A regional education authority is tendering for classroom packs of a small solar powered toy car, in kit form, for pupils of about ten. Each pupil builds a car in one lesson, runs it in a sunny yard or hall, and sees it stop in the shade. Teachers want the whole drive in plain view, so that a pupil can follow the motion from motor to wheel. They also want the solar panel to come off easily, for measuring and replacement.

There must be no battery. Pupils may not solder, and the schools will not supply tools. Finished cars go back into the authority's storage trays. They will be leaned on, and left on sunny window sills. They must cross the joints of a hall floor without catching.

This is a cheap product, bought on price once the needs below are met. The maker is a small filament-printing shop. It has no budget for moulds, and one person prepares the packs.

| Need | Target or limit |
|---|---|
| Volume | 300 cars a year |
| Supply | sunlight only; 7.2 V, 1 W in full sun |
| Starting | from rest on a smooth level floor in half of full sun |
| Speed | at least 2 m/s in full sun |
| Size of built car | within a tray space of 160 x 95 x 55 mm |
| Mass | at most 150 g |
| Clearance under everything but the wheels | at least 4 mm |
| Hand leaning on the middle of the top | 50 N |
| Heat in the sun | 60 °C |
| Building | 20 minutes, by hand |
| Removing the panel | by hand, without damage |

The designer's answer:

**What one watt has to do**

At 7.2 V, 1 W is only 0.14 A, and perhaps 0.15 A with the motors stalled. Starting in half sun is therefore the hard case for the drive. The hard case for the structure is 50 N on the panel, about forty times the car's weight. Assembly adds a third load: a pupil's thumb pushing a gear on to a motor shaft, for which I allow 35 N.

**Panel and drive**

1. **The panel lies lengthwise.** I buy a 15-cell epoxy panel, 110 x 70 x 2.8 mm. Set across the car, its 110 mm would overrun the tray's 95 mm. Turning the car in the tray wouldn't help, as it is 106 mm long over its wheels alone. The panel's seat rises 6.6° toward the tail.

2. **Two motors in series, one to each axle.** Torque follows current, and in series both motors get all of it, at 3.6 V each. The motor is a 6 V, 5,000 rpm type with 20 mA idle current, giving about 11 mN m/A. After gear losses I count on 1.25 mN m per axle at rest.
   - One motor with a 2:1 reduction would push as hard. On the same centres, at module 0.8, its 32-tooth gear has a tip radius of 13.6 mm. That leaves 2.2 mm above the floor, and 4 is required.
   - Closer centres would give room for 13 and 26 teeth, but 13 are undercut at the root. Finer teeth avoid that, but at module 0.5 a tooth is only 0.79 mm thick, which a filament printer draws poorly.

3. **Motors across the car, with open spur gears outside one wall.** Motors laid lengthwise would need crown gears, whose mesh depends on two positions. Here each axle has one pair of 24-tooth gears, module 0.8, with no cover. The centres are 19.34 mm, 0.14 over nominal. With each tooth thinned by 0.1, backlash is 0.3 mm, which suits printed teeth.

4. **Wheels of 31.5 mm.** The 20.8 mm gears then clear the floor by 5.3 mm. A larger wheel would push less and soon touch the panel, which clears the front wheels by about 0.9 mm after bearing play. Push at rest is 2 x 1.25 / 15.75 = 0.16 N.
   - A closed wheel would hide the place where the gears mesh, 9.7 mm from the axle. Each wheel therefore has three windows, from 7.5 to 11.5 mm out. The 5 mm spokes between them take 15 of the 61 mm round that circle, so the mesh shows for three quarters of each turn.
   - With a quarter of the 50 N midway between two spokes, the rim sees about 12.5 x 23.6 / 4 / 10.5 = 7 MPa.

**A frame that sets the gear centres**

5. **One printed frame.** Two 2 mm walls, 48 mm over their outer faces, are joined by the nose, a tail transom and the sides of the motor bays. Separate walls would put a joint between the bearings of each axle. The 4.3 mm axle holes and 6.3 mm motor pilots are drilled in one jig, so print error stays out of the gear centres.

6. **Motors slide in and click.** Screws need tools, and a plain press fit would depend on a printed bore.
   - The motor's boss enters the pilot, and a peg enters a fixing hole to set the angle of the solder tags.
   - Four light ribs steady the can.
   - A 1.4 mm latch drops a 0.8 mm barb behind the end cap. Its strain in passing is 1.5 x 1.4 x 0.8 / 13.35² = 0.9%.
   - The latch also backs the motor while its gear is pushed on. The gear cannot go on earlier, because it won't pass the pilot. At 35 N, compression and bending in the latch come to 35 / 16.8 + 35 x 1.4 / 3.9 = 15 MPa.

**Fits that thumbs can make**

7. **Three narrow lands in each bore.** A full printed bore varies too much for a light press fit. Reaming three 30° lands gives up to 0.06 mm of interference on a 4 mm axle and 0.03 on the 2 mm motor shaft. I estimate 20 to 70 N to slide a wheel, still to be tested. Even 20 N at a 2 mm radius resists 40 mN m, far above the motor's torque.

8. **Plain axles.** These are 4 mm 303 stainless bright bar, 65.5 mm long. The hubs and wheels need 64.7 mm of that. The pupil sets one end level with the gear-side wheel, by eye and finger, and the other stands out 0.8 mm, which allows for a small error. An 80 mm axle would need less care, but would leave 80 − 64.7 = 15.3 mm of steel standing out beyond the wheels, on which a child could fall. A 0.8 mm card behind the last wheel sets the end float.

9. **PETG for every printed piece.** PLA softens near the 60 °C limit and would let go of its press fits.

**Holding a brittle panel**

10. **Slide in, don't snap down.** Hooks sprung over the panel's ends would load the cells. Four fixed hooks with clearance leave it lying flat. A printed holder, bonded beneath, carries the socket and latches in a notch of the wall. Pinching its two tabs frees the panel.

**Leads**

Three 1 mm leads join the plug and both motors in series. The shop solders and tests this loom, and solders the socket's two leads to the panel. The keyed plug prevents reversal. Pupils wedge these leads into four V slots in a comb on the frame, so that a tug doesn't reach the solder tags.

**Making 300 a year**

- Frame: printed on its flat underside, so that the latches bend along the layers; supports cleared, then drilled in the jig.
- Wheels and gears: printed flat, then reamed.
- Socket holder: printed solid and flat, for its sprung arms.
- Axles: sawn, faced and chamfered.
- Bought: panel, motors, socket, plug and wire.

At this volume no moulded piece would repay its tool.

**Building and taking apart**

1. Push in both motors; the wire-side wheels will later cover part of their bays.
2. Wedge the leads in the comb.
3. Push on the motor gears until they stop.
4. Push a gear on each axle and a wheel behind it, until the axle's end is level with the wheel. Pass the axle through from the gear side.
5. Add the wire-side wheels against the card, then draw it out.
6. Slide in the panel until it clicks, and plug in.

To change the panel, unplug it, pinch the tabs and slide it out. The two motors are soldered into one loom and are changed together: take off the panel, the wire-side wheels, the axle sets and the motor gears, lift the leads from the comb, and bend the latches aside.

**Check against the brief**

- **Volume, 300 a year:** not yet shown. No piece needs a mould, but 300 cars take 300 x 10 = 3,000 prints, and the printing and bench hours for one person have to be worked out. Cost is not yet worked out either, and must be before the tender is priced.
- **Supply, 7.2 V and 1 W, sunlight only:** met by the panel's rating. Nothing stores energy, so shade stops the car once the current falls below about 0.35 / 9.9 + 0.02 = 0.055 A.
- **Start in half sun:** to be tested. At 0.075 A each axle gets 11 x (0.075 − 0.02) x 0.9 = 0.54 mN m, against an estimated 0.35 of drag.
- **Speed, 2 m/s:** to be tested. I expect 1,800 rpm, which is 30 rev/s x 99 mm = 3.0 m/s.
- **Size:** met, 139 x 70.7 x 46.5 mm; the soft lead loops add about 1 mm to the width.
- **Mass, 150 g:** to be tested, by weighing. The design figure is 119 g: 89 g of bought parts and axles, and 30 g of partly filled prints. If every print came out solid they would weigh 48 g, and the car 137.
- **Floor clearance, 4 mm:** met, 5.3 mm at the axle gears.
- **Floor joints:** open. Across a gap as wide as its own 4 mm, a wheel sinks only 2² / 31.5 = 0.13 mm, but along a wider one it could drop in. The authority must give the joints' width; if that is over 4 mm, the wheels must be wider.
- **50 N hand:** to be tested. The axles see only about 19 MPa. The weak spots are in the wire-side wall. One is between the panel notch and the rear motor bay, a strip 4 mm high. If that wall took half the load at one point, a strip as thin as the rest of the wall, 2 mm, would see 12.2 N x 21.8 mm / 5.3 mm³ = 50 MPa, about PETG's strength. The panel spreads the load and should relieve it, but I can't count on that. The strip is therefore 4 mm thick, which brings the same sum down to 25 MPa. It thickens inward, and the leads pass below it. The other, now the weaker, is over the front motor bay, where the wall is 5.2 mm high and still 2 mm thick. Less the chamfer on its top edge, it would see 12.8 N x 19.2 mm / 7.8 mm³ = 32 MPa. The cells also need this test.
- **60 °C:** to be tested; PETG stays firm, but press fits may relax. A car left on a sunny sill must be unplugged, as it has no switch and would drive off.
- **20 minutes by hand:** to be tested. The tightest wheels may be hard for a child's thumbs, and the axle ends take some care to set.
- **Drive in plain view:** missed while the car stands on its wheels. The gears have no cover, and from the side the windows in the wheels show them meshing for three quarters of each turn. But the motors are hidden there, and show only from below or, partly behind the wheels, from the other side. From above the panel hides it all, so a pupil must look from floor level or lift the car. The authority must say whether that will do. If not, the panel must sit higher, for which the tray leaves 55 − 46.5 = 8.5 mm, and the gear-side wall must be opened above the motors. The wheels, with their windows, are still to be tested under the leaning hand.
- **Panel removal:** to be tested. Tabs and plug need no tool, but the tabs lie 9 mm in under the panel's edge, and the arms must survive repeated pinching.

One hazard is unresolved. The gears are unguarded. Tooth force from the motor is only 1.25 / 9.6 = 0.13 N, but a car pushed by hand turns them harder. Either the authority agrees to open gears, or the frame needs a clear guard over them.

design.py (build123d, millimetres) builds the pieces and their assembly, and ends with product, the parts list, where each made piece names the folder of its shop programs. Its other words: bodies: what moves as one, the first standing still; joins: how the copies of a body hold; joints: a tree, each at 0 in the pose drawn; couples: gears, screws, belts and cables; rolls: how it runs on the floor; cables: drawn only; order: each copy with the way it comes from, and how far; show: about six seconds of the product at work; along: threaded on before the wire is fixed; limbs: a latch, tab or flap that bends as part of its piece; yearly: how many are made in a year; spec: the ratings, loads, sizes and flows of such a product; drives: what moves each axis.

FILE: design.py
"""A printed classroom car with a 7.2 V panel and one motor to each axle.

The nose points to -x, the gears are on the +y side and the leads on the -y side.
"""
from math import acos, atan2, cos, degrees, pi, radians, sin, tan

from build123d import *


# Layout
WHEELBASE = 74.5
MOTOR_PITCH = 36.2  # between the two motor shafts
AXLE_UP = 4.3  # axles above the keel, the frame's flat underside
MOTOR_UP = 7  # motor shafts above the keel
SEAT_X, SEAT_UP = -1, 25.4  # middle of the panel's flat seat
SEAT_TILT = 6.6  # the seat rises toward the tail

# Frame; outlines are (x, height above the keel)
FRAME_W = 48
WALL = 2
BROW = (-64.8, 17.4)  # top edge of the nose, where the front hooks begin
NOSE = [BROW, (-69.5, 13.6), (-71.9, 10)]
NOSE_TIP = [NOSE[-1], (-72.1, 9), (-71.5, 8)]
CHIN = [(-65, 3.5), (-59.7, 1), (-53.5, 0)]
LAND = 0.5  # left on the nose's back edges
TAIL = [(57, 0), (63.2, 9.2), (66.6, 19.5), (63, 29), (58, 35.1)]
TRANSOM_T, TRANSOM_H = 2.4, 19  # plate that joins the walls at the tail
HOOK_BACK = (-60.5, 20.7)  # on the curved back of the front hooks
HOOK_W = 4.5
HOOK_H = 3.5  # lip's top above the seat
HOOK_LIP = 1.5  # how far a lip reaches over the panel
HOOK_FLARE = 0.9  # the wall widens into the hook from this far under the seat
LIP_UP, THROAT_UP = 2.7, 2.1  # a lip's underside at its tip and root: 0.3 clear of the resin, 1.1 at the panel's edge
SEAT_PLAY = 1.2  # along the 110 mm panel
ENTRY_L, ENTRY_DROP = 1.2, 0.6  # lead-in for the panel on the wire side of each wall and hook
NOTCH_PLAY, NOTCH_GAP = 0.1, 0.4  # beside and under the socket holder, in the wire-side wall
STRIP_L, STRIP_T, STRIP_H = 16, 4, 4.5  # thicker wall between that notch and the rear motor bay; the leads pass below it
BAY_D = 22.5  # 0.25 clear of the can all round
CHEEK_T, CHEEK_H = 1.2, 14  # curved side of a bay
BAR_X, BAR_T, SADDLE_L = 13.8, 2, 9  # the bay's other side, from the motor's axis
RIB_W, RIB_L, RIB_RAMP, RIB_ANGLE = 1.2, 1, 2.5, 28
RIB_BITE = 0.15  # each side's ribs are drawn this far into the can, which they steady with 7 N
LATCH_T, LATCH_H = 1.4, 12
BARB, BARB_LAND, BARB_RAMP = 0.8, 0.5, 3  # reaches this far behind the end cap; its crest and lead-in
BARB_PLAY = 0.15  # to the end cap
COMB_Y, COMB_W, COMB_H = -15, 13, 18.5  # plate across the pillar that grips the four motor leads
GRIP_X, GRIP_DEPTH, GRIP_MOUTH, GRIP_ROOT = (-6.7, -3.7, -0.7, 2.3), 4, 1.5, 0.5  # its V slots, in which a lead wedges
BOSS_HOLE_D = 6.3  # drilled with the axle holes; it pilots the motor's 6.2 mm boss and sets the gear centres
PEG_D, PEG_L = 2, 1.2  # enters a fixing hole in the motor's face, clocks its tags and takes its torque
AXLE_HOLE_D = 4.3
THRUST_D, THRUST_H = 6.2, 0.6  # boss round each axle hole, which keeps wheel and gear off the wall
LEAD_IN = 0.3

# Axle: stock bright bar, h9
AXLE_D, AXLE_L = 4, 65.5
AXLE_CHAMFER = 0.3  # lead-in
AXLE_START = -29.8  # y of the wire-side end; the other is level with the gear-side wheel

# Wheels and gears grip by three narrow lands in the bore, so that a hand can push them on
BORE_RELIEF = 0.3  # to the shaft, between and behind the lands
LANDS, LAND_ARC = 3, 30
GEAR_LAND_L = 3.6  # a wheel's lands run right through it
AXLE_BORE = 3.94  # over the lands: 5/32 inch reamer, 0.03 under; 0.06 tight on the axle
SHAFT_BORE = 1.97  # over the lands: 2 mm reamer, 0.03 under; 0.03 tight on the motor's shaft

# Wheel
WHEEL_D, WHEEL_T = 31.5, 4
RIM_W = 2
RELIEF_STEP = 0.5  # rim and hub stand this far above ledge and triangle
WEB_T = 2.5
RECESS_R, RECESS_SIDE = 12.8, 45  # six-sided recess: corner radius, and the angle that a short side spans
TRIANGLE_R = 8.7
RECESS_ROUND, EDGE_ROUND = 1.2, 0.3  # corners of the recess; tips of the triangle and edge of the rim
WINDOW_FROM, WINDOW_TO = 7.5, 11.5  # radii of the windows, which show the gears meshing 9.7 from the axle
SPOKES, SPOKE_W = 3, 5  # between the windows
HUB_D = 7.6
WIRE_WHEEL_Y = -25  # inner face; pushed home on a 0.8 mm card, which leaves the axle that end float
FRONT_WHEEL_TURN, REAR_WHEEL_TURN = 62, 80

# Gears: one 1:1 spur stage to each axle
MODULE, TEETH, PRESSURE_ANGLE = 0.8, 24, 20
TOOTH_THINNING = 0.1  # with the centres, 0.3 of backlash
GEAR_W = 5.5
GEAR_GAP = 1  # to the wall
GEAR_Y = FRAME_W / 2 + GEAR_GAP  # inner faces
GEAR_HUB_H = 1.2  # on the axle gear; the wheel stops on it, clear of the motor gear
MOTOR_HUB_D = 3.8  # on the motor gear
GEAR_WHEEL_Y = GEAR_Y + GEAR_W + GEAR_HUB_H

# Solar panel, bought
PANEL_L, PANEL_W, PANEL_T = 110, 70, 2.8
BOARD_T = 1.2
RESIN_EDGE = 3.5  # width over which the resin falls to the board's edge
CELLS, CELL_PITCH, CELL_L, CELL_W, CELL_T = 15, 6.85, 6.2, 62, 0.3
BUS_W = 2.6  # black strip over the ribbon that joins the cells
FINGERS, FINGER_PITCH, FINGER_W, FINGER_T = 5, 1.2, 0.2, 0.1
PAD_X, PAD_Y, PAD_PITCH, PAD_D, PAD_T = 8, 5, 6, 4, 0.1  # solder pads on the back

# Keyed socket and plug, bought, to the 2 mm JST PH pattern
SOCKET_W, SOCKET_H, SOCKET_L = 6, 4.8, 10
PLUG_W, PLUG_H, PLUG_L, PLUG_PLAY = 4.7, 3.4, 5, 0.1  # the plug's nose
PLUG_GRIP = (5.8, 2, 4.2)  # its flange
KEY_W, KEY_H = 1, 0.5
PIN_PITCH, PIN_D, PIN_L = 2, 0.5, 3.4
CONTACT_D, CONTACT_L = 1.3, 4

# Socket holder: bonded to the panel's back; its two arms latch in the wall's notch and keep the panel from sliding sideways
HOLDER_L, HOLDER_WALL, HOLDER_BACK = 21, 1.6, 2.5
HOLDER_PLAY = 0.1  # beside the socket, for the glue
HOLDER_NOSE = 1.2  # lead-in
DUCT_W, DUCT_FLOOR = 4, 1.2  # way for the panel's two leads
ARM_ROOT, ARM_TIP, ARM_H = 2.2, 1.4, 4  # tapered
ARM_GAP = 1  # to the body at an arm's root, where the gap ends in a half round
ARM_STOP, ARM_TAB = 2, 1.8  # tab outside the wall, which stops the panel and is pinched to free it
ARM_BARB, ARM_RAMP, ARM_PLAY = 0.8, 2.5, 0.2  # barb inside the wall, its lead-in, and its play to each face of the wall

# Motor, bought
CAN_D, CAN_L, CAN_WALL, CAN_EDGE = 22, 25, 0.4, 0.8
MOTOR_L = 30
BOSS_D, BOSS_H = 6.2, 1.6
FIXING_D, FIXING_PITCH = 2.5, 15  # two holes in the face, in line with the tags
SHAFT_D, SHAFT_OUT = 2, 12  # the standard size
BUSH_D, BUSH_L, BUSH_PLAY = 5, 1.6, 0.04
ROTOR_FLOAT = 0.2  # to each bush
CAP_WALL, CAP_SPIGOT = 1.2, 2
CAP_BOSS_D, CAP_BOSS_H = 9, 1.6
CAN_TAB_W, CAN_TAB_L = 2, 1.5
MAGNET_BORE, MAGNET_L, MAGNET_ARC = 16.2, 13, 125
CORE_Z = -13  # middle of core and magnets
CORE_D, CORE_L, CORE_HUB_D = 15.4, 10, 5
POLES, POLE_W, SHOE_T, SHOE_GAP = 3, 2.4, 1, 2
COIL_FROM, COIL_TO, COIL_T = 2.7, 5.6, 1.8
COMMUTATOR_D, COMMUTATOR_L = 4, 7
RISER_D, RISER_L = 6.5, 1.5
COMMUTATOR_SLOT = 0.3
BRUSH_Z, BRUSH_T = -26, 0.15
TAG_R, TAG_W, TAG_T, TAG_OUT, TAG_EYE = 8.5, 2, 0.3, 4.5, 1
SOLDER_D = 2.6  # bead on each tag
MOTOR_TURNS = (240, 300)  # where the minus tag points, front and rear
LEAD_D = 1

KEEL_Z = WHEEL_D / 2 - AXLE_UP
AXLE_Z, MOTOR_Z = KEEL_Z + AXLE_UP, KEEL_Z + MOTOR_UP
INSIDE = FRAME_W / 2 - WALL  # y of a wall's inner face
SEAT = Location((SEAT_X, 0, SEAT_UP), (0, -SEAT_TILT, 0))
HOLDER_HALF = SOCKET_W / 2 + HOLDER_PLAY + HOLDER_WALL + ARM_GAP + ARM_ROOT  # over the arms
MOTOR_HUB_H = GEAR_Y - INSIDE - BOSS_H - ROTOR_FLOAT  # the motor gear's hub stops on the motor's boss
TAG_EYE_Z = TAG_W / 2 - MOTOR_L - TAG_OUT
LATCH_TIP = INSIDE - MOTOR_L - BARB_PLAY
RESIN_R = (RESIN_EDGE**2 + (PANEL_T - BOARD_T) ** 2) / (2 * (PANEL_T - BOARD_T))
UP = (Align.CENTER, Align.CENTER, Align.MIN)
DOWN = (Align.CENTER, Align.CENTER, Align.MAX)


def polar(radius, angle):
    return radius * cos(radians(angle)), radius * sin(radians(angle))


def on_seat(along, above):
    """A point of the frame's outline, measured from the middle of the panel's seat."""
    point = (SEAT * Pos(along, 0, above)).position
    return point.X, point.Z


def hook_face(ease=0):
    """The inner face of a rear hook, from its top down to the seat, in the seat's own measure. The seat is for a 110 mm panel."""
    tip, root = PANEL_L / 2 - HOOK_LIP, (PANEL_L + SEAT_PLAY) / 2
    return [(tip + ease, HOOK_H), (tip + ease, LIP_UP + ease), (root + ease, THROAT_UP + ease), (root + ease, 0)]


def wall_outline():
    """A side wall with its two hooks."""
    rear, front = ([on_seat(side * x, z) for x, z in hook_face()] for side in (1, -1))
    with BuildSketch() as outline:
        with BuildLine():
            ThreePointArc(*NOSE)
            ThreePointArc(*NOSE_TIP)
            Line(NOSE_TIP[-1], CHIN[0])
            ThreePointArc(*CHIN)
            Line(CHIN[-1], TAIL[0])
            Spline(*TAIL)
            Polyline(TAIL[-1], (rear[0][0], TAIL[-1][1]), *rear[1:], *reversed(front))
            ThreePointArc(front[0], HOOK_BACK, BROW)
        make_face()
    return outline.sketch


def hook_heads(outline):
    """The four hooks, which are wider than the walls and flare out of them at 45 degrees."""
    flare = (HOOK_W - WALL) / 2
    half = [(WALL / 2, -HOOK_FLARE), (HOOK_W / 2, flare - HOOK_FLARE), (HOOK_W / 2, 2 * HOOK_H)]
    with BuildPart() as heads:
        with BuildSketch(Plane(SEAT * Plane.YZ.location)):
            with GridLocations(FRAME_W - WALL, 0, 2, 1):
                Polygon(*half, *[(-y, z) for y, z in reversed(half)], align=None)
        extrude(amount=PANEL_L, both=True)
        with BuildSketch(Plane.XZ):
            add(outline)
        extrude(amount=FRAME_W, both=True, mode=Mode.INTERSECT)
        with Locations(SEAT):
            Box(PANEL_L + SEAT_PLAY, 2 * FRAME_W, 2 * BOARD_T, mode=Mode.SUBTRACT)
    return heads.part


def panel_entry():
    """What is cut from the wire side of a wall, for the panel to enter: a flare in the hooks and a chamfer on the seat."""
    with BuildPart() as entry:
        for y, ease in ((-HOOK_W / 2, LEAD_IN), (ENTRY_L - HOOK_W / 2, 0)):
            top, *slot, foot = hook_face(ease)
            half = [(top[0], 2 * HOOK_H), *slot, (foot[0], -HOOK_H)]
            with BuildSketch(Plane.XZ.offset(-y)):
                Polygon(*[(-x, z) for x, z in half], *reversed(half), align=None)
        loft()
        with BuildSketch(Plane.YZ):
            Polygon((-WALL / 2, -ENTRY_DROP), (ENTRY_L - WALL / 2, 0), (-WALL / 2, 0), align=None)
        extrude(amount=(PANEL_L + SEAT_PLAY) / 2, both=True)
    return entry.part


def bay_sides():
    """Both sides of a motor bay, about the motor's axis: a curved cheek toward the tail, and a flat bar with a saddle toward the nose.
    They join the walls, and give at mid-span, where their four ribs press on the can. Inside the bar is a latch,
    sprung from the wire-side wall, whose barb drops in behind the end cap."""
    inside, rib_crest, barb_crest = BAY_D / 2, CAN_D / 2 - RIB_BITE, CAN_D / 2 - BARB
    rib = [(inside + LEAD_IN, RIB_L / 2 + RIB_RAMP), (rib_crest, RIB_L / 2), (rib_crest, -RIB_L / 2), (inside + LEAD_IN, -RIB_L / 2 - RIB_RAMP)]
    latch = [(inside + LATCH_T, -INSIDE), (inside + LATCH_T, LATCH_TIP), (barb_crest, LATCH_TIP), (barb_crest, LATCH_TIP - BARB_LAND),
             (inside, LATCH_TIP - BARB_LAND - BARB_RAMP), (inside, -INSIDE)]
    keel = Plane.XY.offset(-MOTOR_UP)
    with BuildPart() as sides:
        # Cheek
        with BuildSketch(Plane.XZ):
            Circle(inside + CHEEK_T)
            with Locations((0, -MOTOR_UP)):
                Rectangle(BAY_D, CHEEK_H, align=Align.MIN, mode=Mode.INTERSECT)
        extrude(amount=INSIDE, both=True)
        # Bar and saddle
        with BuildSketch(keel):
            with Locations((-BAR_X, 0)):
                Rectangle(BAR_T, 2 * INSIDE, align=(Align.MAX, Align.CENTER))
                Rectangle(BAR_X, SADDLE_L, align=(Align.MIN, Align.CENTER))
        extrude(amount=CHEEK_H)
        Cylinder(inside, FRAME_W, rotation=(90, 0, 0), mode=Mode.SUBTRACT)
        # Ribs
        with BuildSketch(*[Plane.XY.rotated((0, way + side * RIB_ANGLE, 0)) for way in (0, 180) for side in (-1, 1)]):
            Polygon(*rib, align=None)
        extrude(amount=RIB_W / 2, both=True)
        # Latch
        with BuildSketch(keel):
            Polygon(*[(-x, y) for x, y in latch], align=None)
        extrude(amount=LATCH_H, dir=(0, 0, 1))
    return sides.part


def make_frame():
    outline = wall_outline()
    heads = hook_heads(outline)
    axles = [(side * WHEELBASE / 2, AXLE_UP) for side in (-1, 1)]
    motors = [(side * MOTOR_PITCH / 2, MOTOR_UP) for side in (-1, 1)]
    gear_wall = Plane.XZ.offset(-INSIDE)
    entry, sides = panel_entry(), bay_sides()
    with BuildPart() as frame:
        # Side walls
        with BuildSketch(Plane.XZ.offset(INSIDE), gear_wall.offset(-WALL)):
            add(outline)
        extrude(amount=WALL)
        add(heads)
        with Locations(*[SEAT * Pos(0, side * (FRAME_W - WALL) / 2) for side in (-1, 1)]):
            add(entry, mode=Mode.SUBTRACT)
        # Nose
        with BuildSketch(Plane.XZ):
            add(outline)
            with Locations((BROW[0] + LAND, BROW[1])):
                Rectangle(FRAME_W, BROW[1] - CHIN[0][1] - LAND, align=Align.MAX, mode=Mode.INTERSECT)
        extrude(amount=INSIDE, both=True)
        # Transom
        with BuildSketch(Plane.XZ):
            add(outline)
            with Locations((-TRANSOM_T, 0)):
                add(outline, mode=Mode.SUBTRACT)
            with Locations((TAIL[0][0] - TRANSOM_T + LAND, 0)):
                Rectangle(FRAME_W, TRANSOM_H, align=Align.MIN, mode=Mode.INTERSECT)
        extrude(amount=INSIDE, both=True)
        # Comb for the leads
        with BuildSketch(Plane.XZ.offset(-COMB_Y)):
            with Locations((MOTOR_PITCH / 2 - BAR_X, 0)):
                Rectangle(COMB_W, COMB_H, align=(Align.MAX, Align.MIN))
            with Locations(*[(x, COMB_H) for x in GRIP_X]):
                Polygon((-GRIP_MOUTH / 2, 0), (-GRIP_ROOT / 2, -GRIP_DEPTH), (GRIP_ROOT / 2, -GRIP_DEPTH), (GRIP_MOUTH / 2, 0), align=None, mode=Mode.SUBTRACT)
        extrude(amount=WALL / 2, both=True)
        # Thicker strip under the rear corner of the socket holder's notch
        with Locations(SEAT * Pos(PAD_X + HOLDER_HALF + NOTCH_PLAY, -FRAME_W / 2, -SOCKET_H - NOTCH_GAP)):
            Box(STRIP_L, STRIP_T, STRIP_H, align=(Align.CENTER, Align.MIN, Align.MAX))
        # Motor bays, open to the wire side, above and below
        with Locations(Plane.XZ.offset(FRAME_W / 2)):
            with Locations(*motors):
                CounterSinkHole(BAY_D / 2, BAY_D / 2 + LEAD_IN, FRAME_W - WALL, 90)
        with Locations(gear_wall):
            with Locations(*motors):
                CounterSinkHole(BOSS_HOLE_D / 2, BOSS_HOLE_D / 2 + LEAD_IN, 2 * WALL, 90)
        with Locations(*[(x, 0, z) for x, z in motors]):
            add(sides)
        # A peg for the upper fixing hole of each motor
        with Locations(*[gear_wall.location * Pos(x, z) * Pos(polar(FIXING_PITCH / 2, turn % 180)) for (x, z), turn in zip(motors, MOTOR_TURNS)]):
            Cylinder(PEG_D / 2, PEG_L, align=UP)
        chamfer(frame.edges(Select.LAST).filter_by(GeomType.CIRCLE).group_by(Axis.Y)[0], LEAD_IN)
        # Axle holes, each through a thrust boss
        for side in (-1, 1):
            with Locations(*[Plane((x, side * (FRAME_W / 2 + THRUST_H), z), z_dir=(0, side, 0)) for x, z in axles]):
                Cone(THRUST_D / 2 + THRUST_H, THRUST_D / 2, THRUST_H, align=DOWN)
                CounterSinkHole(AXLE_HOLE_D / 2, AXLE_HOLE_D / 2 + LEAD_IN, WALL + THRUST_H, 90)
        # Notch for the socket holder
        with Locations(SEAT * Pos(PAD_X, -FRAME_W / 2, 0)):
            Box(2 * (HOLDER_HALF + NOTCH_PLAY), 3 * WALL, 2 * (SOCKET_H + NOTCH_GAP), mode=Mode.SUBTRACT)
    return frame.part


def make_axle():
    with BuildPart() as axle:
        Cylinder(AXLE_D / 2, AXLE_L, align=UP)
        chamfer(axle.edges().filter_by(GeomType.CIRCLE), AXLE_CHAMFER)
    return axle.part


def hub_bore(shaft, bore, lands):
    """What is cut from a hub for a shaft that enters on z = 0: the hole, less its lands."""
    relief = shaft / 2 + BORE_RELIEF
    outside = relief + BORE_RELIEF
    with BuildPart() as cut:
        Cylinder(relief, 2 * GEAR_W, align=UP)
        with BuildSketch(Plane.XZ):
            Polygon((relief, 0), (outside, 0), (outside, lands), (bore / 2, lands), (bore / 2, LEAD_IN), align=None)
        land = revolve(axis=Axis.Z, revolution_arc=LAND_ARC, mode=Mode.PRIVATE)
        with PolarLocations(0, LANDS):
            add(land, mode=Mode.SUBTRACT)
    return cut.part


def make_wheel():
    corners = [polar(RECESS_R, middle + side * RECESS_SIDE / 2) for middle in range(0, 360, 120) for side in (-1, 1)]
    ledge = WHEEL_T - RELIEF_STEP
    bore = hub_bore(AXLE_D, AXLE_BORE, WHEEL_T)
    with BuildPart() as wheel:
        Cylinder(WHEEL_D / 2, WHEEL_T, align=UP)
        chamfer(wheel.edges().group_by(Axis.Z)[0], LEAD_IN)
        fillet(wheel.edges().group_by(Axis.Z)[-1], EDGE_ROUND)
        with BuildSketch(Plane.XY.offset(ledge)):
            Circle(WHEEL_D / 2 - RIM_W)
            Circle(HUB_D / 2, mode=Mode.SUBTRACT)
        extrude(amount=RELIEF_STEP, mode=Mode.SUBTRACT)
        with BuildSketch(Plane.XY.offset(WEB_T)) as recess:
            Polygon(*corners, align=None)
            fillet(recess.vertices(), RECESS_ROUND)
            RegularPolygon(TRIANGLE_R, 3, mode=Mode.SUBTRACT)
            fillet(recess.face().inner_wires()[0].vertices(), EDGE_ROUND)
        extrude(amount=ledge - WEB_T, mode=Mode.SUBTRACT)
        with BuildSketch():
            Circle(WINDOW_TO)
            Circle(WINDOW_FROM, mode=Mode.SUBTRACT)
            with PolarLocations(0, SPOKES):
                Rectangle(WHEEL_D / 2, SPOKE_W, align=(Align.MIN, Align.CENTER), mode=Mode.SUBTRACT)
        extrude(amount=WHEEL_T, mode=Mode.SUBTRACT)
        add(bore, mode=Mode.SUBTRACT)
    return wheel.part


def spur_gear(hub_d, hub_h):
    """Involute spur gear with a tooth on +x, and a hub on top."""
    pitch = MODULE * TEETH / 2
    base, root, tip = pitch * cos(radians(PRESSURE_ANGLE)), pitch - 1.25 * MODULE, pitch + MODULE

    def involute(radius):
        angle = acos(base / radius)
        return degrees(tan(angle) - angle)

    half = degrees((pi * MODULE / 2 - TOOTH_THINNING) / (2 * pitch)) + involute(pitch)
    flank = [(radius, half - involute(radius)) for radius in (base, pitch, tip)]
    with BuildPart() as gear:
        with BuildSketch():
            with BuildLine():
                for tooth in range(TEETH):
                    middle = tooth * 360 / TEETH
                    for side in (-1, 1):
                        Line(polar(root, middle + side * half), polar(base, middle + side * half))
                        ThreePointArc(*[polar(radius, middle + side * angle) for radius, angle in flank])
                    ThreePointArc(*[polar(tip, middle + side * flank[-1][1]) for side in (-1, 0, 1)])
                    ThreePointArc(*[polar(root, middle + angle) for angle in (half, 180 / TEETH, 360 / TEETH - half)])
            make_face()
        extrude(amount=GEAR_W)
        with Locations((0, 0, GEAR_W)):
            Cylinder(hub_d / 2, hub_h, align=UP)
    return gear.part


def make_motor_gear():
    """Its hub points to the motor. Pushed on until the hub meets the motor's boss, it leaves the rotor its whole float."""
    blank = spur_gear(MOTOR_HUB_D, MOTOR_HUB_H)
    bore = hub_bore(SHAFT_D, SHAFT_BORE, GEAR_LAND_L)
    with BuildPart() as gear:
        add(blank)
        with Locations(Plane((0, 0, GEAR_W + MOTOR_HUB_H), z_dir=(0, 0, -1))):
            add(bore, mode=Mode.SUBTRACT)
    return gear.part


def make_axle_gear():
    blank = spur_gear(HUB_D, GEAR_HUB_H)
    bore = hub_bore(AXLE_D, AXLE_BORE, GEAR_LAND_L)
    with BuildPart() as gear:
        add(blank)
        add(bore, mode=Mode.SUBTRACT)
    return gear.part


def make_socket_holder():
    """The wall's outer face is on y = 0, and the top is bonded to the panel."""
    pocket = SOCKET_W / 2 + HOLDER_PLAY
    body, back, catch = pocket + HOLDER_WALL, HOLDER_L - HOLDER_BACK, WALL + ARM_PLAY
    root, tip = back - ARM_GAP / 2, -ARM_PLAY - ARM_TAB
    arm = [(-ARM_ROOT, root), (-ARM_TIP, tip), (ARM_STOP, tip), (ARM_STOP, -ARM_PLAY), (0, -ARM_PLAY),
           (0, catch), (ARM_BARB, catch), (ARM_BARB, catch + BARB_LAND), (0, catch + ARM_RAMP), (0, root)]
    with BuildPart() as holder:
        with BuildSketch() as plan:
            Rectangle(2 * body, HOLDER_L, align=(Align.CENTER, Align.MIN))
            with Locations((0, back)):
                Rectangle(2 * HOLDER_HALF, HOLDER_BACK, align=(Align.CENTER, Align.MIN))
            chamfer(plan.vertices().group_by(Axis.Y)[-1], HOLDER_NOSE)
            Rectangle(2 * pocket, SOCKET_L, align=(Align.CENTER, Align.MIN), mode=Mode.SUBTRACT)
        extrude(amount=SOCKET_H)
        with BuildSketch():
            Polygon(*[(HOLDER_HALF + x, y) for x, y in arm], align=None)
            with Locations((body, root)):
                Rectangle(ARM_GAP + ARM_ROOT, ARM_GAP / 2, align=Align.MIN)
            with Locations((body + ARM_GAP / 2, root)):
                Circle(ARM_GAP / 2, mode=Mode.SUBTRACT)
            mirror(about=Plane.YZ)
        extrude(amount=ARM_H)
        with Locations((0, 0, DUCT_FLOOR)):
            Box(DUCT_W, 2 * HOLDER_L, SOCKET_H, align=UP, mode=Mode.SUBTRACT)
    return holder.part


CELL_PLACES = [((n - (CELLS - 1) / 2) * CELL_PITCH, side * (CELL_W + BUS_W) / 4, PANEL_T) for n in range(CELLS) for side in (-1, 1)]
HALF_CELL_W = (CELL_W - BUS_W) / 2
PAD_PLACES = [(PAD_X + side * PAD_PITCH / 2, PAD_Y) for side in (-1, 1)]  # minus, plus


def panel_section(width):
    edge, flat = width / 2, width / 2 - RESIN_EDGE
    with BuildSketch() as section:
        with BuildLine():
            Polyline((-edge, BOARD_T), (-edge, 0), (edge, 0), (edge, BOARD_T))
            RadiusArc((flat, PANEL_T), (edge, BOARD_T), RESIN_R)
            Line((flat, PANEL_T), (-flat, PANEL_T))
            RadiusArc((-edge, BOARD_T), (-flat, PANEL_T), RESIN_R)
        make_face()
    return section.sketch


def make_panel():
    """Flat fibreglass board under a pillow of resin."""
    end, side = panel_section(PANEL_W), panel_section(PANEL_L)
    with BuildPart() as panel:
        with BuildSketch(Plane.YZ):
            add(end)
        extrude(amount=PANEL_L, both=True)
        with BuildSketch(Plane.XZ):
            add(side)
        extrude(amount=PANEL_W, both=True, mode=Mode.INTERSECT)
        with Locations(*CELL_PLACES):
            Box(CELL_L, HALF_CELL_W, 2 * CELL_T, mode=Mode.SUBTRACT)
        with Locations(*PAD_PLACES):
            Cylinder(PAD_D / 2, 2 * PAD_T, mode=Mode.SUBTRACT)
    return panel.part


def fingers():
    with BuildPart() as lines:
        with Locations(*CELL_PLACES):
            with GridLocations(FINGER_PITCH, 0, FINGERS, 1):
                Box(FINGER_W, HALF_CELL_W - 2 * FINGER_W, FINGER_T, align=DOWN)
    return lines.part


def make_panel_cells():
    lines = fingers()
    with BuildPart() as cells:
        with Locations(*CELL_PLACES):
            Box(CELL_L, HALF_CELL_W, CELL_T, align=DOWN)
        add(lines, mode=Mode.SUBTRACT)
    return cells.part


def make_panel_conductors():
    """Collector fingers on the cells, and the two solder pads."""
    lines = fingers()
    with BuildPart() as conductors:
        add(lines)
        with Locations(*PAD_PLACES):
            Cylinder(PAD_D / 2, PAD_T, align=UP)
    return conductors.part


# Socket and plug share one origin: the middle of the socket's mouth, with +y into it.
INWARD = (Align.CENTER, Align.MIN, Align.CENTER)
PIN_X = (-PIN_PITCH / 2, PIN_PITCH / 2)  # minus, plus


def on_pins(y):
    return [Plane((x, y, 0), z_dir=(0, 1, 0)) for x in PIN_X]


def plug_nose(play=0):
    """The plug's nose, with the key on its underside that lets it in one way only."""
    with BuildPart() as nose:
        Box(PLUG_W + 2 * play, PLUG_L, PLUG_H + 2 * play, align=INWARD)
        with Locations((0, 0, -PLUG_H / 2)):
            Box(KEY_W + 2 * play, PLUG_L, 2 * (KEY_H + 2 * play), align=INWARD)
    return nose.part


def make_socket():
    mouth = plug_nose(PLUG_PLAY)
    with BuildPart() as socket:
        Box(SOCKET_W, SOCKET_L, SOCKET_H, align=INWARD)
        add(mouth, mode=Mode.SUBTRACT)
        with Locations(*on_pins(PLUG_L)):
            Cylinder(CONTACT_D / 2, SOCKET_L, align=UP, mode=Mode.SUBTRACT)
    return socket.part


def make_socket_pins():
    with BuildPart() as pins:
        with Locations(*on_pins(PLUG_L)):
            Cylinder(CONTACT_D / 2, CONTACT_L, align=UP)
            Cylinder(PIN_D / 2, PIN_L, align=DOWN)
    return pins.part


def make_plug():
    nose = plug_nose()
    with BuildPart() as plug:
        add(nose)
        chamfer(plug.faces().sort_by(Axis.Y)[-1].edges().filter_by(Axis.Z).sort_by(SortBy.LENGTH)[-2:], LEAD_IN)
        Box(*PLUG_GRIP, align=(Align.CENTER, Align.MAX, Align.CENTER))
        with Locations(*on_pins(PLUG_L)):
            Hole(CONTACT_D / 2, SOCKET_L)
    return plug.part


def make_plug_contacts():
    """Crimped sleeves that spring on to the pins."""
    with BuildPart() as contacts:
        with Locations(*on_pins(PLUG_L - LEAD_IN)):
            Cylinder(CONTACT_D / 2, CONTACT_L, align=DOWN)
            Cylinder(PIN_D / 2, PIN_L, align=DOWN, mode=Mode.SUBTRACT)
    return contacts.part


# The motor's parts share one origin: the can's front is on z = 0 and the shaft points to +z.
FRONT_BUSH_Z, REAR_BUSH_Z = -CAN_WALL, -MOTOR_L - CAN_WALL
COMMUTATOR_Z = REAR_BUSH_Z + BUSH_L + ROTOR_FLOAT


def can_tabs():
    """Two tabs on the can's rim, which lie in notches of the end cap."""
    with BuildSketch() as tabs:
        Circle(CAN_D / 2)
        Circle(CAN_D / 2 - CAN_WALL, mode=Mode.SUBTRACT)
        Rectangle(CAN_TAB_W, 2 * CAN_D, mode=Mode.INTERSECT)
    return tabs.sketch


def make_motor_can():
    tabs = can_tabs()
    with BuildPart() as can:
        Cylinder(CAN_D / 2, CAN_L, align=DOWN)
        fillet(can.edges().group_by(Axis.Z)[-1], CAN_EDGE)
        offset(amount=-CAN_WALL, openings=can.faces().sort_by(Axis.Z)[0])
        Cylinder(BOSS_D / 2, BOSS_H, align=UP)
        with Locations((0, 0, FRONT_BUSH_Z)):
            Cylinder(BUSH_D / 2, BUSH_L, align=UP, mode=Mode.SUBTRACT)
        Hole(SHAFT_D / 2 + CAN_WALL)
        with GridLocations(FIXING_PITCH, 0, 2, 1):
            Hole(FIXING_D / 2)
        with BuildSketch(Plane.XY.offset(-CAN_L)):
            add(tabs)
        extrude(amount=-CAN_TAB_L)
    return can.part


def make_motor_cap():
    tabs = can_tabs()
    with BuildPart() as cap:
        with Locations((0, 0, -MOTOR_L)):
            Cylinder(CAN_D / 2, MOTOR_L - CAN_L, align=UP)
            Cylinder(CAN_D / 2 - CAN_WALL, MOTOR_L - CAN_L + CAP_SPIGOT, align=UP)
            Cylinder(CAP_BOSS_D / 2, CAP_BOSS_H, align=DOWN)
            Cylinder(SHAFT_D / 2 + CAN_WALL, 2 * CAP_BOSS_H, mode=Mode.SUBTRACT)
            with GridLocations(2 * TAG_R, 0, 2, 1):
                Box(TAG_T, TAG_W, MOTOR_L, mode=Mode.SUBTRACT)
        with Locations((0, 0, CAP_WALL - MOTOR_L)):
            Cylinder(CAN_D / 2 - CAP_WALL, MOTOR_L, align=UP, mode=Mode.SUBTRACT)
        with Locations((0, 0, REAR_BUSH_Z)):
            Cylinder(BUSH_D / 2, BUSH_L, align=UP, mode=Mode.SUBTRACT)
        with BuildSketch(Plane.XY.offset(-CAN_L)):
            add(tabs)
        extrude(amount=-CAN_TAB_L, mode=Mode.SUBTRACT)
    return cap.part


def make_motor_bushes():
    with BuildPart() as bushes:
        with Locations((0, 0, FRONT_BUSH_Z), (0, 0, REAR_BUSH_Z)):
            Cylinder(BUSH_D / 2, BUSH_L, align=UP)
        Hole((SHAFT_D + BUSH_PLAY) / 2, 2 * MOTOR_L)
    return bushes.part


def make_motor_magnets():
    with BuildPart() as magnets:
        with BuildSketch(Plane.XY.offset(CORE_Z)):
            Circle(CAN_D / 2 - CAN_WALL)
            Circle(MAGNET_BORE / 2, mode=Mode.SUBTRACT)
            Rectangle(MAGNET_BORE * cos(radians(MAGNET_ARC / 2)), CAN_D, mode=Mode.SUBTRACT)
        extrude(amount=MAGNET_L / 2, both=True)
    return magnets.part


def make_motor_brushes():
    """Two leaves that bear on the commutator, each in one piece with its solder tag."""
    touch = COMMUTATOR_D / 2
    leaf = [(TAG_R, TAG_W / 2 - BRUSH_T), (touch, touch), (-touch / 2, touch)]
    with BuildPart() as brushes:
        with BuildSketch(Plane.YZ.offset(TAG_R)):
            with Locations((0, TAG_EYE_Z)):
                Circle(TAG_W / 2)
                Rectangle(TAG_W, BRUSH_Z + TAG_W / 2 - TAG_EYE_Z, align=(Align.CENTER, Align.MIN))
                Circle(TAG_EYE / 2, mode=Mode.SUBTRACT)
        extrude(amount=TAG_T / 2, both=True)
        with BuildSketch(Plane.XY.offset(BRUSH_Z)):
            Polygon(*[(x, y + BRUSH_T) for x, y in leaf], *reversed(leaf), align=None)
        extrude(amount=TAG_W / 2, both=True)
        add(brushes.part, rotation=(0, 0, 180))
    return brushes.part


def make_motor_solder():
    """The bead on each tag, in which its lead ends."""
    brushes = make_motor_brushes()
    with BuildPart() as beads:
        with Locations(*[(side * TAG_R, 0, TAG_EYE_Z) for side in (-1, 1)]):
            Sphere(SOLDER_D / 2)
        add(brushes, mode=Mode.SUBTRACT)
    return beads.part


def make_motor_shaft():
    back = MOTOR_L + CAP_BOSS_H
    with BuildPart() as shaft:
        with Locations((0, 0, -back)):
            Cylinder(SHAFT_D / 2, back + SHAFT_OUT, align=UP)
        fillet(shaft.edges().filter_by(GeomType.CIRCLE), SHAFT_D / 4)
    return shaft.part


def make_motor_core():
    """Laminated three-pole core, with the spacer that runs against the front bush."""
    with BuildPart() as core:
        with BuildSketch(Plane.XY.offset(CORE_Z)):
            Circle(CORE_D / 2)
            Circle(CORE_D / 2 - SHOE_T, mode=Mode.SUBTRACT)
            with PolarLocations(CORE_D / 2, POLES, start_angle=180 / POLES):
                Rectangle(4 * SHOE_T, SHOE_GAP, mode=Mode.SUBTRACT)
            with PolarLocations(0, POLES):
                Rectangle((CORE_D - SHOE_T) / 2, POLE_W, align=(Align.MIN, Align.CENTER))
            Circle(CORE_HUB_D / 2)
        extrude(amount=CORE_L / 2, both=True)
        with Locations((0, 0, CORE_Z)):
            Cylinder(SHAFT_D / 2 + CAN_WALL, FRONT_BUSH_Z - ROTOR_FLOAT - CORE_Z, align=UP)
        Hole(SHAFT_D / 2, MOTOR_L)
    return core.part


def make_motor_coils():
    with BuildPart() as coils:
        with BuildSketch(Plane.YZ.offset(COIL_FROM)):
            with Locations((0, CORE_Z)):
                RectangleRounded(POLE_W + 2 * COIL_T, CORE_L + 2 * COIL_T, COIL_T)
                Rectangle(POLE_W, CORE_L, mode=Mode.SUBTRACT)
        coil = extrude(amount=COIL_TO - COIL_FROM, mode=Mode.PRIVATE)
        with PolarLocations(0, POLES):
            add(coil)
    return coils.part


def make_motor_commutator():
    with BuildPart() as commutator:
        with Locations((0, 0, COMMUTATOR_Z)):
            Cylinder(COMMUTATOR_D / 2, COMMUTATOR_L, align=UP)
            with PolarLocations(COMMUTATOR_D / 2, POLES):
                Box(2 * COMMUTATOR_SLOT, COMMUTATOR_SLOT, COMMUTATOR_L, align=UP, mode=Mode.SUBTRACT)
        with Locations((0, 0, COMMUTATOR_Z + COMMUTATOR_L)):
            Cylinder(RISER_D / 2, RISER_L, align=UP)
        Hole(SHAFT_D / 2, MOTOR_L)
    return commutator.part


def across(x, y, z, turn=0, side=1):
    """Lays a round piece across the car: its z toward that side, its x turned up from the car's."""
    reach, rise = polar(1, turn)
    return Plane((x, y, z), x_dir=(reach, 0, rise), z_dir=(0, side, 0)).location

AXLE_X = (-WHEELBASE / 2, WHEELBASE / 2)
MOTOR_X = (-MOTOR_PITCH / 2, MOTOR_PITCH / 2)
MESH = [degrees(atan2(AXLE_Z - MOTOR_Z, axle - motor)) for axle, motor in zip(AXLE_X, MOTOR_X)]  # from motor to axle
MOTORS = [across(x, INSIDE, MOTOR_Z, turn) for x, turn in zip(MOTOR_X, MOTOR_TURNS)]
PANEL = Pos(0, 0, KEEL_Z) * SEAT
SOCKET = PANEL * Pos(PAD_X, -FRAME_W / 2, -SOCKET_H / 2)

if __name__ == "__main__":
    axle, wheel, motor_gear, axle_gear = make_axle(), make_wheel(), make_motor_gear(), make_axle_gear()
    can, cap, bushes, magnets, brushes = make_motor_can(), make_motor_cap(), make_motor_bushes(), make_motor_magnets(), make_motor_brushes()
    shaft, core, coils, commutator = make_motor_shaft(), make_motor_core(), make_motor_coils(), make_motor_commutator()
    solder = make_motor_solder()
    assembly = Compound(children=[
        Location((0, 0, KEEL_Z)) * make_frame(),  # Frame-1
        PANEL * make_panel(),  # Solar panel-1
        PANEL * make_panel_cells(),  # Solar cells-1
        PANEL * make_panel_conductors(),  # Panel conductors-1
        SOCKET * Pos(0, 0, -SOCKET_H / 2) * make_socket_holder(),  # Socket holder-1
        SOCKET * make_socket(),  # Socket-1
        SOCKET * make_socket_pins(),  # Socket pins-1
        SOCKET * make_plug(),  # Plug-1
        SOCKET * make_plug_contacts(),  # Plug contacts-1
        *[across(x, AXLE_START, AXLE_Z) * axle for x in AXLE_X],  # Axle
        across(AXLE_X[0], WIRE_WHEEL_Y, AXLE_Z, FRONT_WHEEL_TURN, -1) * wheel,  # Wheel-1
        across(AXLE_X[1], WIRE_WHEEL_Y, AXLE_Z, REAR_WHEEL_TURN, -1) * wheel,  # Wheel-2
        *[across(x, GEAR_WHEEL_Y, AXLE_Z, FRONT_WHEEL_TURN) * wheel for x in AXLE_X],  # Wheel
        *[across(x, GEAR_Y, AXLE_Z, mesh + 180 / TEETH) * axle_gear for x, mesh in zip(AXLE_X, MESH)],  # Axle gear
        *[across(x, GEAR_Y + GEAR_W, MOTOR_Z, mesh, -1) * motor_gear for x, mesh in zip(MOTOR_X, MESH)],  # Motor gear
        *[place * can for place in MOTORS],  # Motor can
        *[place * cap for place in MOTORS],  # Motor cap
        *[place * bushes for place in MOTORS],  # Motor bushes
        *[place * magnets for place in MOTORS],  # Motor magnets
        *[place * brushes for place in MOTORS],  # Motor brushes
        *[place * solder for place in MOTORS],  # Motor solder
        *[place * shaft for place in MOTORS],  # Motor shaft
        *[place * core for place in MOTORS],  # Motor core
        *[place * coils for place in MOTORS],  # Motor coils
        *[place * commutator for place in MOTORS],  # Motor commutator
    ])


def lead(colour, *points):
    return {"d": LEAD_D, "finish": f"{colour} plastic", "through": [["frame", list(point)] for point in points]}


def tag(motor, side):
    """The eye of a motor's tag."""
    return tuple((MOTORS[motor] * Pos(side * TAG_R, 0, TAG_EYE_Z)).position)


def contact(pole, *depths):
    """Points on the line of one pole of plug and socket."""
    return [tuple((SOCKET * Pos(-pole * PIN_PITCH / 2, y, 0)).position) for y in depths]


def grip(x, way):
    """A lead's way through a slot of the comb, toward +y or -y."""
    z = KEEL_Z + COMB_H - GRIP_DEPTH * (GRIP_MOUTH - LEAD_D) / (GRIP_MOUTH - GRIP_ROOT)
    return [(x, COMB_Y + side * WALL / 2, z) for side in (-way, way)]


def latch(end, motor):
    """A motor's latch, which the can bends aside on its way in, and a finger to take the motor out."""
    x, root = motor - (BAY_D + LATCH_T) / 2, 0.1 - INSIDE
    box = [[x - LATCH_T, root, -LATCH_T], [x + LATCH_T + BARB, LATCH_TIP + LATCH_T, LATCH_H + LATCH_T]]
    return {"name": f"{end} latch", "of": "Frame-1", "box": box, "at": [x, root, LATCH_H / 2], "axis": [0, 0, 1],
            "range": [0, degrees(atan2(BARB, LATCH_TIP - BARB_LAND - root))]}


FRONT, REAR, MINUS, PLUS = 0, 1, 1, -1
MINUS_PAD, PLUS_PAD = (tuple((PANEL * Pos(*pad, -LEAD_D / 2)).position) for pad in PAD_PLACES)
IN_SOCKET = (PLUG_L + CONTACT_L, SOCKET_L + HOLDER_WALL, HOLDER_L)
IN_PLUG = (PLUG_L - LEAD_IN - CONTACT_L, -PLUG_GRIP[1])
UNDER_PANEL = [sin(radians(SEAT_TILT)), 0, -cos(radians(SEAT_TILT))]
MOTOR = "small brushed DC solar motor 2230, 6 V, 5000 rpm, 20 mA idle, 22 x 30, shaft 2 x 12, two fixing holes, tinned tags"
SOLAR = "small solar panel 7.2 V 1 W, 110 x 70 x 2.8, epoxy, 15 cells"
SOCKET_UNIT = "keyed 2-pin wire-to-wire socket with leads, JST PH pattern, 2 mm pitch, 2 A"
PLUG_UNIT = "keyed 2-pin crimp plug JST PHR-2, 2 mm pitch, 2 A"
STATOR = ("Motor can", "Motor cap", "Motor bushes", "Motor magnets", "Motor brushes", "Motor solder")
ROTOR = ("Motor shaft", "Motor core", "Motor coils", "Motor commutator")
ENDS = (("front", 1), ("rear", 2))
LIGHT_BLUE, BLUE = "#2cc0e6 plastic", "#3f97dc plastic"
WHEEL_ROUND = pi * WHEEL_D

product = {
    "name": "Classroom solar car",
    "yearly": 300,  # an estimate: a dozen classroom packs of 25, printed to order
    "pieces": {
        "Frame": {"folder": "frame", "material": "PETG", "finish": LIGHT_BLUE},
        "Wheel": {"folder": "wheel", "material": "PETG", "finish": BLUE},
        "Motor gear": {"folder": "motor_gear", "material": "PETG", "finish": LIGHT_BLUE},
        "Axle gear": {"folder": "axle_gear", "material": "PETG", "finish": LIGHT_BLUE},
        "Socket holder": {"folder": "socket_holder", "material": "PETG", "finish": LIGHT_BLUE},
        "Axle": {"folder": "axle", "material": "stainless steel 303", "finish": "stainless steel"},
        "Solar panel": {"bought": SOLAR, "material": "fibreglass and epoxy", "finish": "black plastic", "grams": 20},
        "Solar cells": {"bought": SOLAR, "material": "silicon", "finish": "#565d8c plastic", "grams": 3.6},
        "Panel conductors": {"bought": SOLAR, "material": "tinned copper", "finish": "tinned", "grams": 0.4},
        "Socket": {"bought": SOCKET_UNIT, "material": "PA6", "finish": "white plastic", "grams": 0.2},
        "Socket pins": {"bought": SOCKET_UNIT, "material": "brass", "finish": "tinned", "grams": 0.1},
        "Plug": {"bought": PLUG_UNIT, "material": "PA6", "finish": "white plastic", "grams": 0.1},
        "Plug contacts": {"bought": PLUG_UNIT, "material": "phosphor bronze", "finish": "tinned", "grams": 0.1},
        "Motor can": {"bought": MOTOR, "material": "steel", "finish": "zinc steel", "grams": 6.5},
        "Motor cap": {"bought": MOTOR, "material": "PA6", "finish": "grey plastic", "grams": 1},
        "Motor bushes": {"bought": MOTOR, "material": "sintered bronze", "finish": "bronze", "grams": 0.4},
        "Motor magnets": {"bought": MOTOR, "material": "ferrite", "finish": "dark grey paint", "grams": 6.9},
        "Motor brushes": {"bought": MOTOR, "material": "brass", "finish": "brass", "grams": 0.1},
        "Motor solder": {"bought": MOTOR, "material": "tin", "finish": "tinned", "grams": 0.1},
        "Motor shaft": {"bought": MOTOR, "material": "steel", "finish": "steel", "grams": 1.1},
        "Motor core": {"bought": MOTOR, "material": "electrical steel", "finish": "steel", "grams": 6.8},
        "Motor coils": {"bought": MOTOR, "material": "copper", "finish": "copper", "grams": 2.5},
        "Motor commutator": {"bought": MOTOR, "material": "copper", "finish": "copper", "grams": 0.4},
    },
    "bodies": {
        "frame": ["Frame-1"],
        **{f"{end} wheels": [f"Axle-{n}", f"Axle gear-{n}", f"Wheel-{n}", f"Wheel-{n + 2}"] for end, n in ENDS},
        **{f"{end} rotor": [f"{piece}-{n}" for piece in (*ROTOR, "Motor gear")] for end, n in ENDS},
    },
    "joins": [
        ["Socket holder-1", "Frame-1", "snap"],  # the panel lies flat and unstressed on both walls, under the hooks; this latch holds it sideways
        ["Socket holder-1", "Solar panel-1", "glue"],  # with epoxy, by the kit's maker
        ["Socket-1", "Socket holder-1", "glue"],
        ["Plug contacts-1", "Socket pins-1", "press"],
        ["Solar cells-1", "Solar panel-1", "glue"],  # potted in the resin by the panel's maker
        *[[f"Motor cap-{n}", f"{end} latch", "snap"] for end, n in ENDS],  # between the gear-side wall and the latch's barb
        *[[f"Motor can-{n}", "Frame-1", "press"] for _, n in ENDS],  # between four sprung ribs
        *[[f"Motor gear-{n}", f"Motor shaft-{n}", "press"] for _, n in ENDS],
        *[[copy, f"Axle-{n}", "press"] for _, n in ENDS for copy in (f"Axle gear-{n}", f"Wheel-{n}", f"Wheel-{n + 2}")],
    ],
    "joints": [
        *[{"name": f"{end} axle", "type": "hinge", "on": "frame", "moves": f"{end} wheels", "at": [AXLE_X[n - 1], 0, AXLE_Z], "axis": [0, -1, 0]} for end, n in ENDS],
        *[{"name": f"{end} motor", "type": "hinge", "on": "frame", "moves": f"{end} rotor", "at": [MOTOR_X[n - 1], INSIDE, MOTOR_Z], "axis": [0, -1, 0]} for end, n in ENDS],
    ],
    "limbs": [latch(end, x) for (end, _), x in zip(ENDS, MOTOR_X)],
    "couples": [{"follows": f"{end} motor", "drive": f"{end} axle", "ratio": -1, "between": [f"Motor gear-{n}", f"Axle gear-{n}"]} for end, n in ENDS],
    # Each motor gets 3.6 V and all of the panel's current. At 11 mN m/A, less 20 mA idle and a tenth for the gears,
    # that is 1.25 mN m from rest and 0.6 at 1800 rpm; rolling and the axle holes take 0.35.
    "drives": [{"joint": f"{end} axle", "by": [f"Motor can-{n}", f"Motor shaft-{n}"], "rated": 0.0006, "peak": 0.00125, "speed": 10800, "brake": False} for end, n in ENDS],
    "rolls": {"along": [-1, 0, 0], "wheels": [[f"{end} axle", f"Wheel-{copy}"] for end, n in ENDS for copy in (n, n + 2)]},
    # Supply: one rail, straight from the panel: 7.2 V, 0.14 A in full sun and 0.15 A shorted.
    # The motors are in series. There is no driver, switch or sensor: shade stops the car.
    # The kit's maker solders the socket's leads to the pads, and both motors into one loom of 0.14 mm2 wire, crimped into
    # the plug and tried for direction. The pupil only wedges the leads in the comb, which keeps a pull off the tags, and plugs in.
    "cables": [
        # Socket to the panel's pads
        lead("red", *contact(PLUS, *IN_SOCKET), PLUS_PAD),
        lead("black", *contact(MINUS, *IN_SOCKET), MINUS_PAD),
        # Plug, in a loop beside the rear wheel, to the rear motor
        lead("red", *contact(PLUS, *IN_PLUG), (9, -29, 35), (11.5, -31, 32.5), (15, -27.5, 29), (13, -22, 26.5), (12.5, -16, 29),
             (17.5, -13, 34), (25, -16.5, 32), (25, -16, 23), (16.5, -17.5, 22), (16, -25.5, 22), (21, -31.5, 18), (24.5, -35.5, 22),
             (23, -34.5, 28), (18, -26.5, 28), (12, -21.5, 25), (7, -21, 26.5), (3.5, -19, 28),
             *grip(GRIP_X[3], 1), (4, -10, 27.5), (9, -8.5, 26.5), tag(REAR, PLUS)),
        # Plug, round the foot of the pillar, to the front motor
        lead("black", *contact(MINUS, *IN_PLUG), (8, -28.5, 34), (11, -28.5, 32), (13, -26, 27.5), (14, -23, 22), (12, -22.5, 19.5),
             (8.5, -23.5, 19), (5.5, -28, 19.5), (2, -31.5, 17), (-3.5, -32, 16), (-9, -26.5, 17), (-12, -19.5, 18.5), (-17, -14, 24),
             (-18, -19, 33.5), (-8.5, -20.5, 31), *grip(GRIP_X[0], 1), (-10.5, -9.5, 25.5), (-15, -10.5, 21.5), (-19, -11.5, 16.5), tag(FRONT, MINUS)),
        # Front plus tag, across the pillar, to the rear minus tag; its slack lies in the rear bay
        lead("black", tag(FRONT, PLUS), (-10.5, -9, 27), (-5.5, -10, 28), *grip(GRIP_X[1], -1), (-5.5, -20, 28.5), (-12, -20.5, 30),
             (-15, -15, 24.5), (-8.5, -18, 19), (-9.5, -26.5, 18.5), (-16, -33, 20.5), (-24.5, -35, 24), (-29, -29.5, 31.5), (-20, -25, 33),
             (-10, -26, 29.5), (0, -27, 26), (8.5, -24.5, 23.5), (12.5, -21, 21), (16, -16.5, 18), (22, -11.5, 16.5), (28.5, -18, 18.5),
             (22.5, -23, 20), (17.5, -22, 22.5), (12, -19, 25.5), (7, -20, 25.5), (2.5, -20.5, 27),
             *grip(GRIP_X[2], 1), (1, -10, 28.5), (6, -8.5, 28.5), (11.5, -11, 25), (15.5, -11, 18.5), tag(REAR, MINUS)),
    ],
    "order": [
        {"put": ["Frame-1"]},
        *[{"put": [f"{piece}-{n}" for piece in (*STATOR, *ROTOR)], "from": [0, -1, 0], "travel": 65} for _, n in ENDS],
        {"put": ["Motor gear-1", "Motor gear-2"], "from": [0, 1, 0], "travel": 15},
        *[step for end, n in ENDS for step in (
            {"group": f"{end} axle set", "steps": [
                {"put": [f"Axle-{n}"]},
                {"put": [f"Axle gear-{n}"], "from": [0, 1, 0], "travel": 25},
                {"put": [f"Wheel-{n + 2}"], "from": [0, 1, 0], "travel": 40}]},
            {"put": [f"@{end} axle set"], "from": [0, 1, 0], "travel": 70})],
        {"put": ["Wheel-1", "Wheel-2"], "from": [0, -1, 0], "travel": 12},
        {"group": "panel", "steps": [
            {"put": ["Solar panel-1", "Solar cells-1", "Panel conductors-1"]},
            {"put": ["Socket holder-1"], "from": UNDER_PANEL, "travel": 10},
            {"put": ["Socket-1", "Socket pins-1"], "from": [0, -1, 0], "travel": 25}]},
        {"put": ["@panel"], "from": [0, -1, 0], "travel": 65},
        {"put": ["Plug-1", "Plug contacts-1"], "from": [0, -1, 0], "travel": 20},
    ],
    "show": [
        {"move": {"roll": WHEEL_ROUND}, "seconds": 2.5},
        {"move": {"roll": 3 * WHEEL_ROUND}, "seconds": 3.5},
    ],
    "spec": {
        "size": [139, 70.7, 46.5],
        "grams": 119,
        "volts": 7.2,
        "watts": 1,
        "loads": [
            {"on": "Solar panel-1", "newtons": 50, "way": [0, 0, -1], "at": [SEAT_X, 0, KEEL_Z + SEAT_UP + PANEL_T]},  # a hand that leans on the car
            {"on": "Motor can-1", "newtons": 35, "way": [0, -1, 0], "at": [MOTOR_X[FRONT], INSIDE, MOTOR_Z]},  # its gear being pushed on
        ],
    },
}
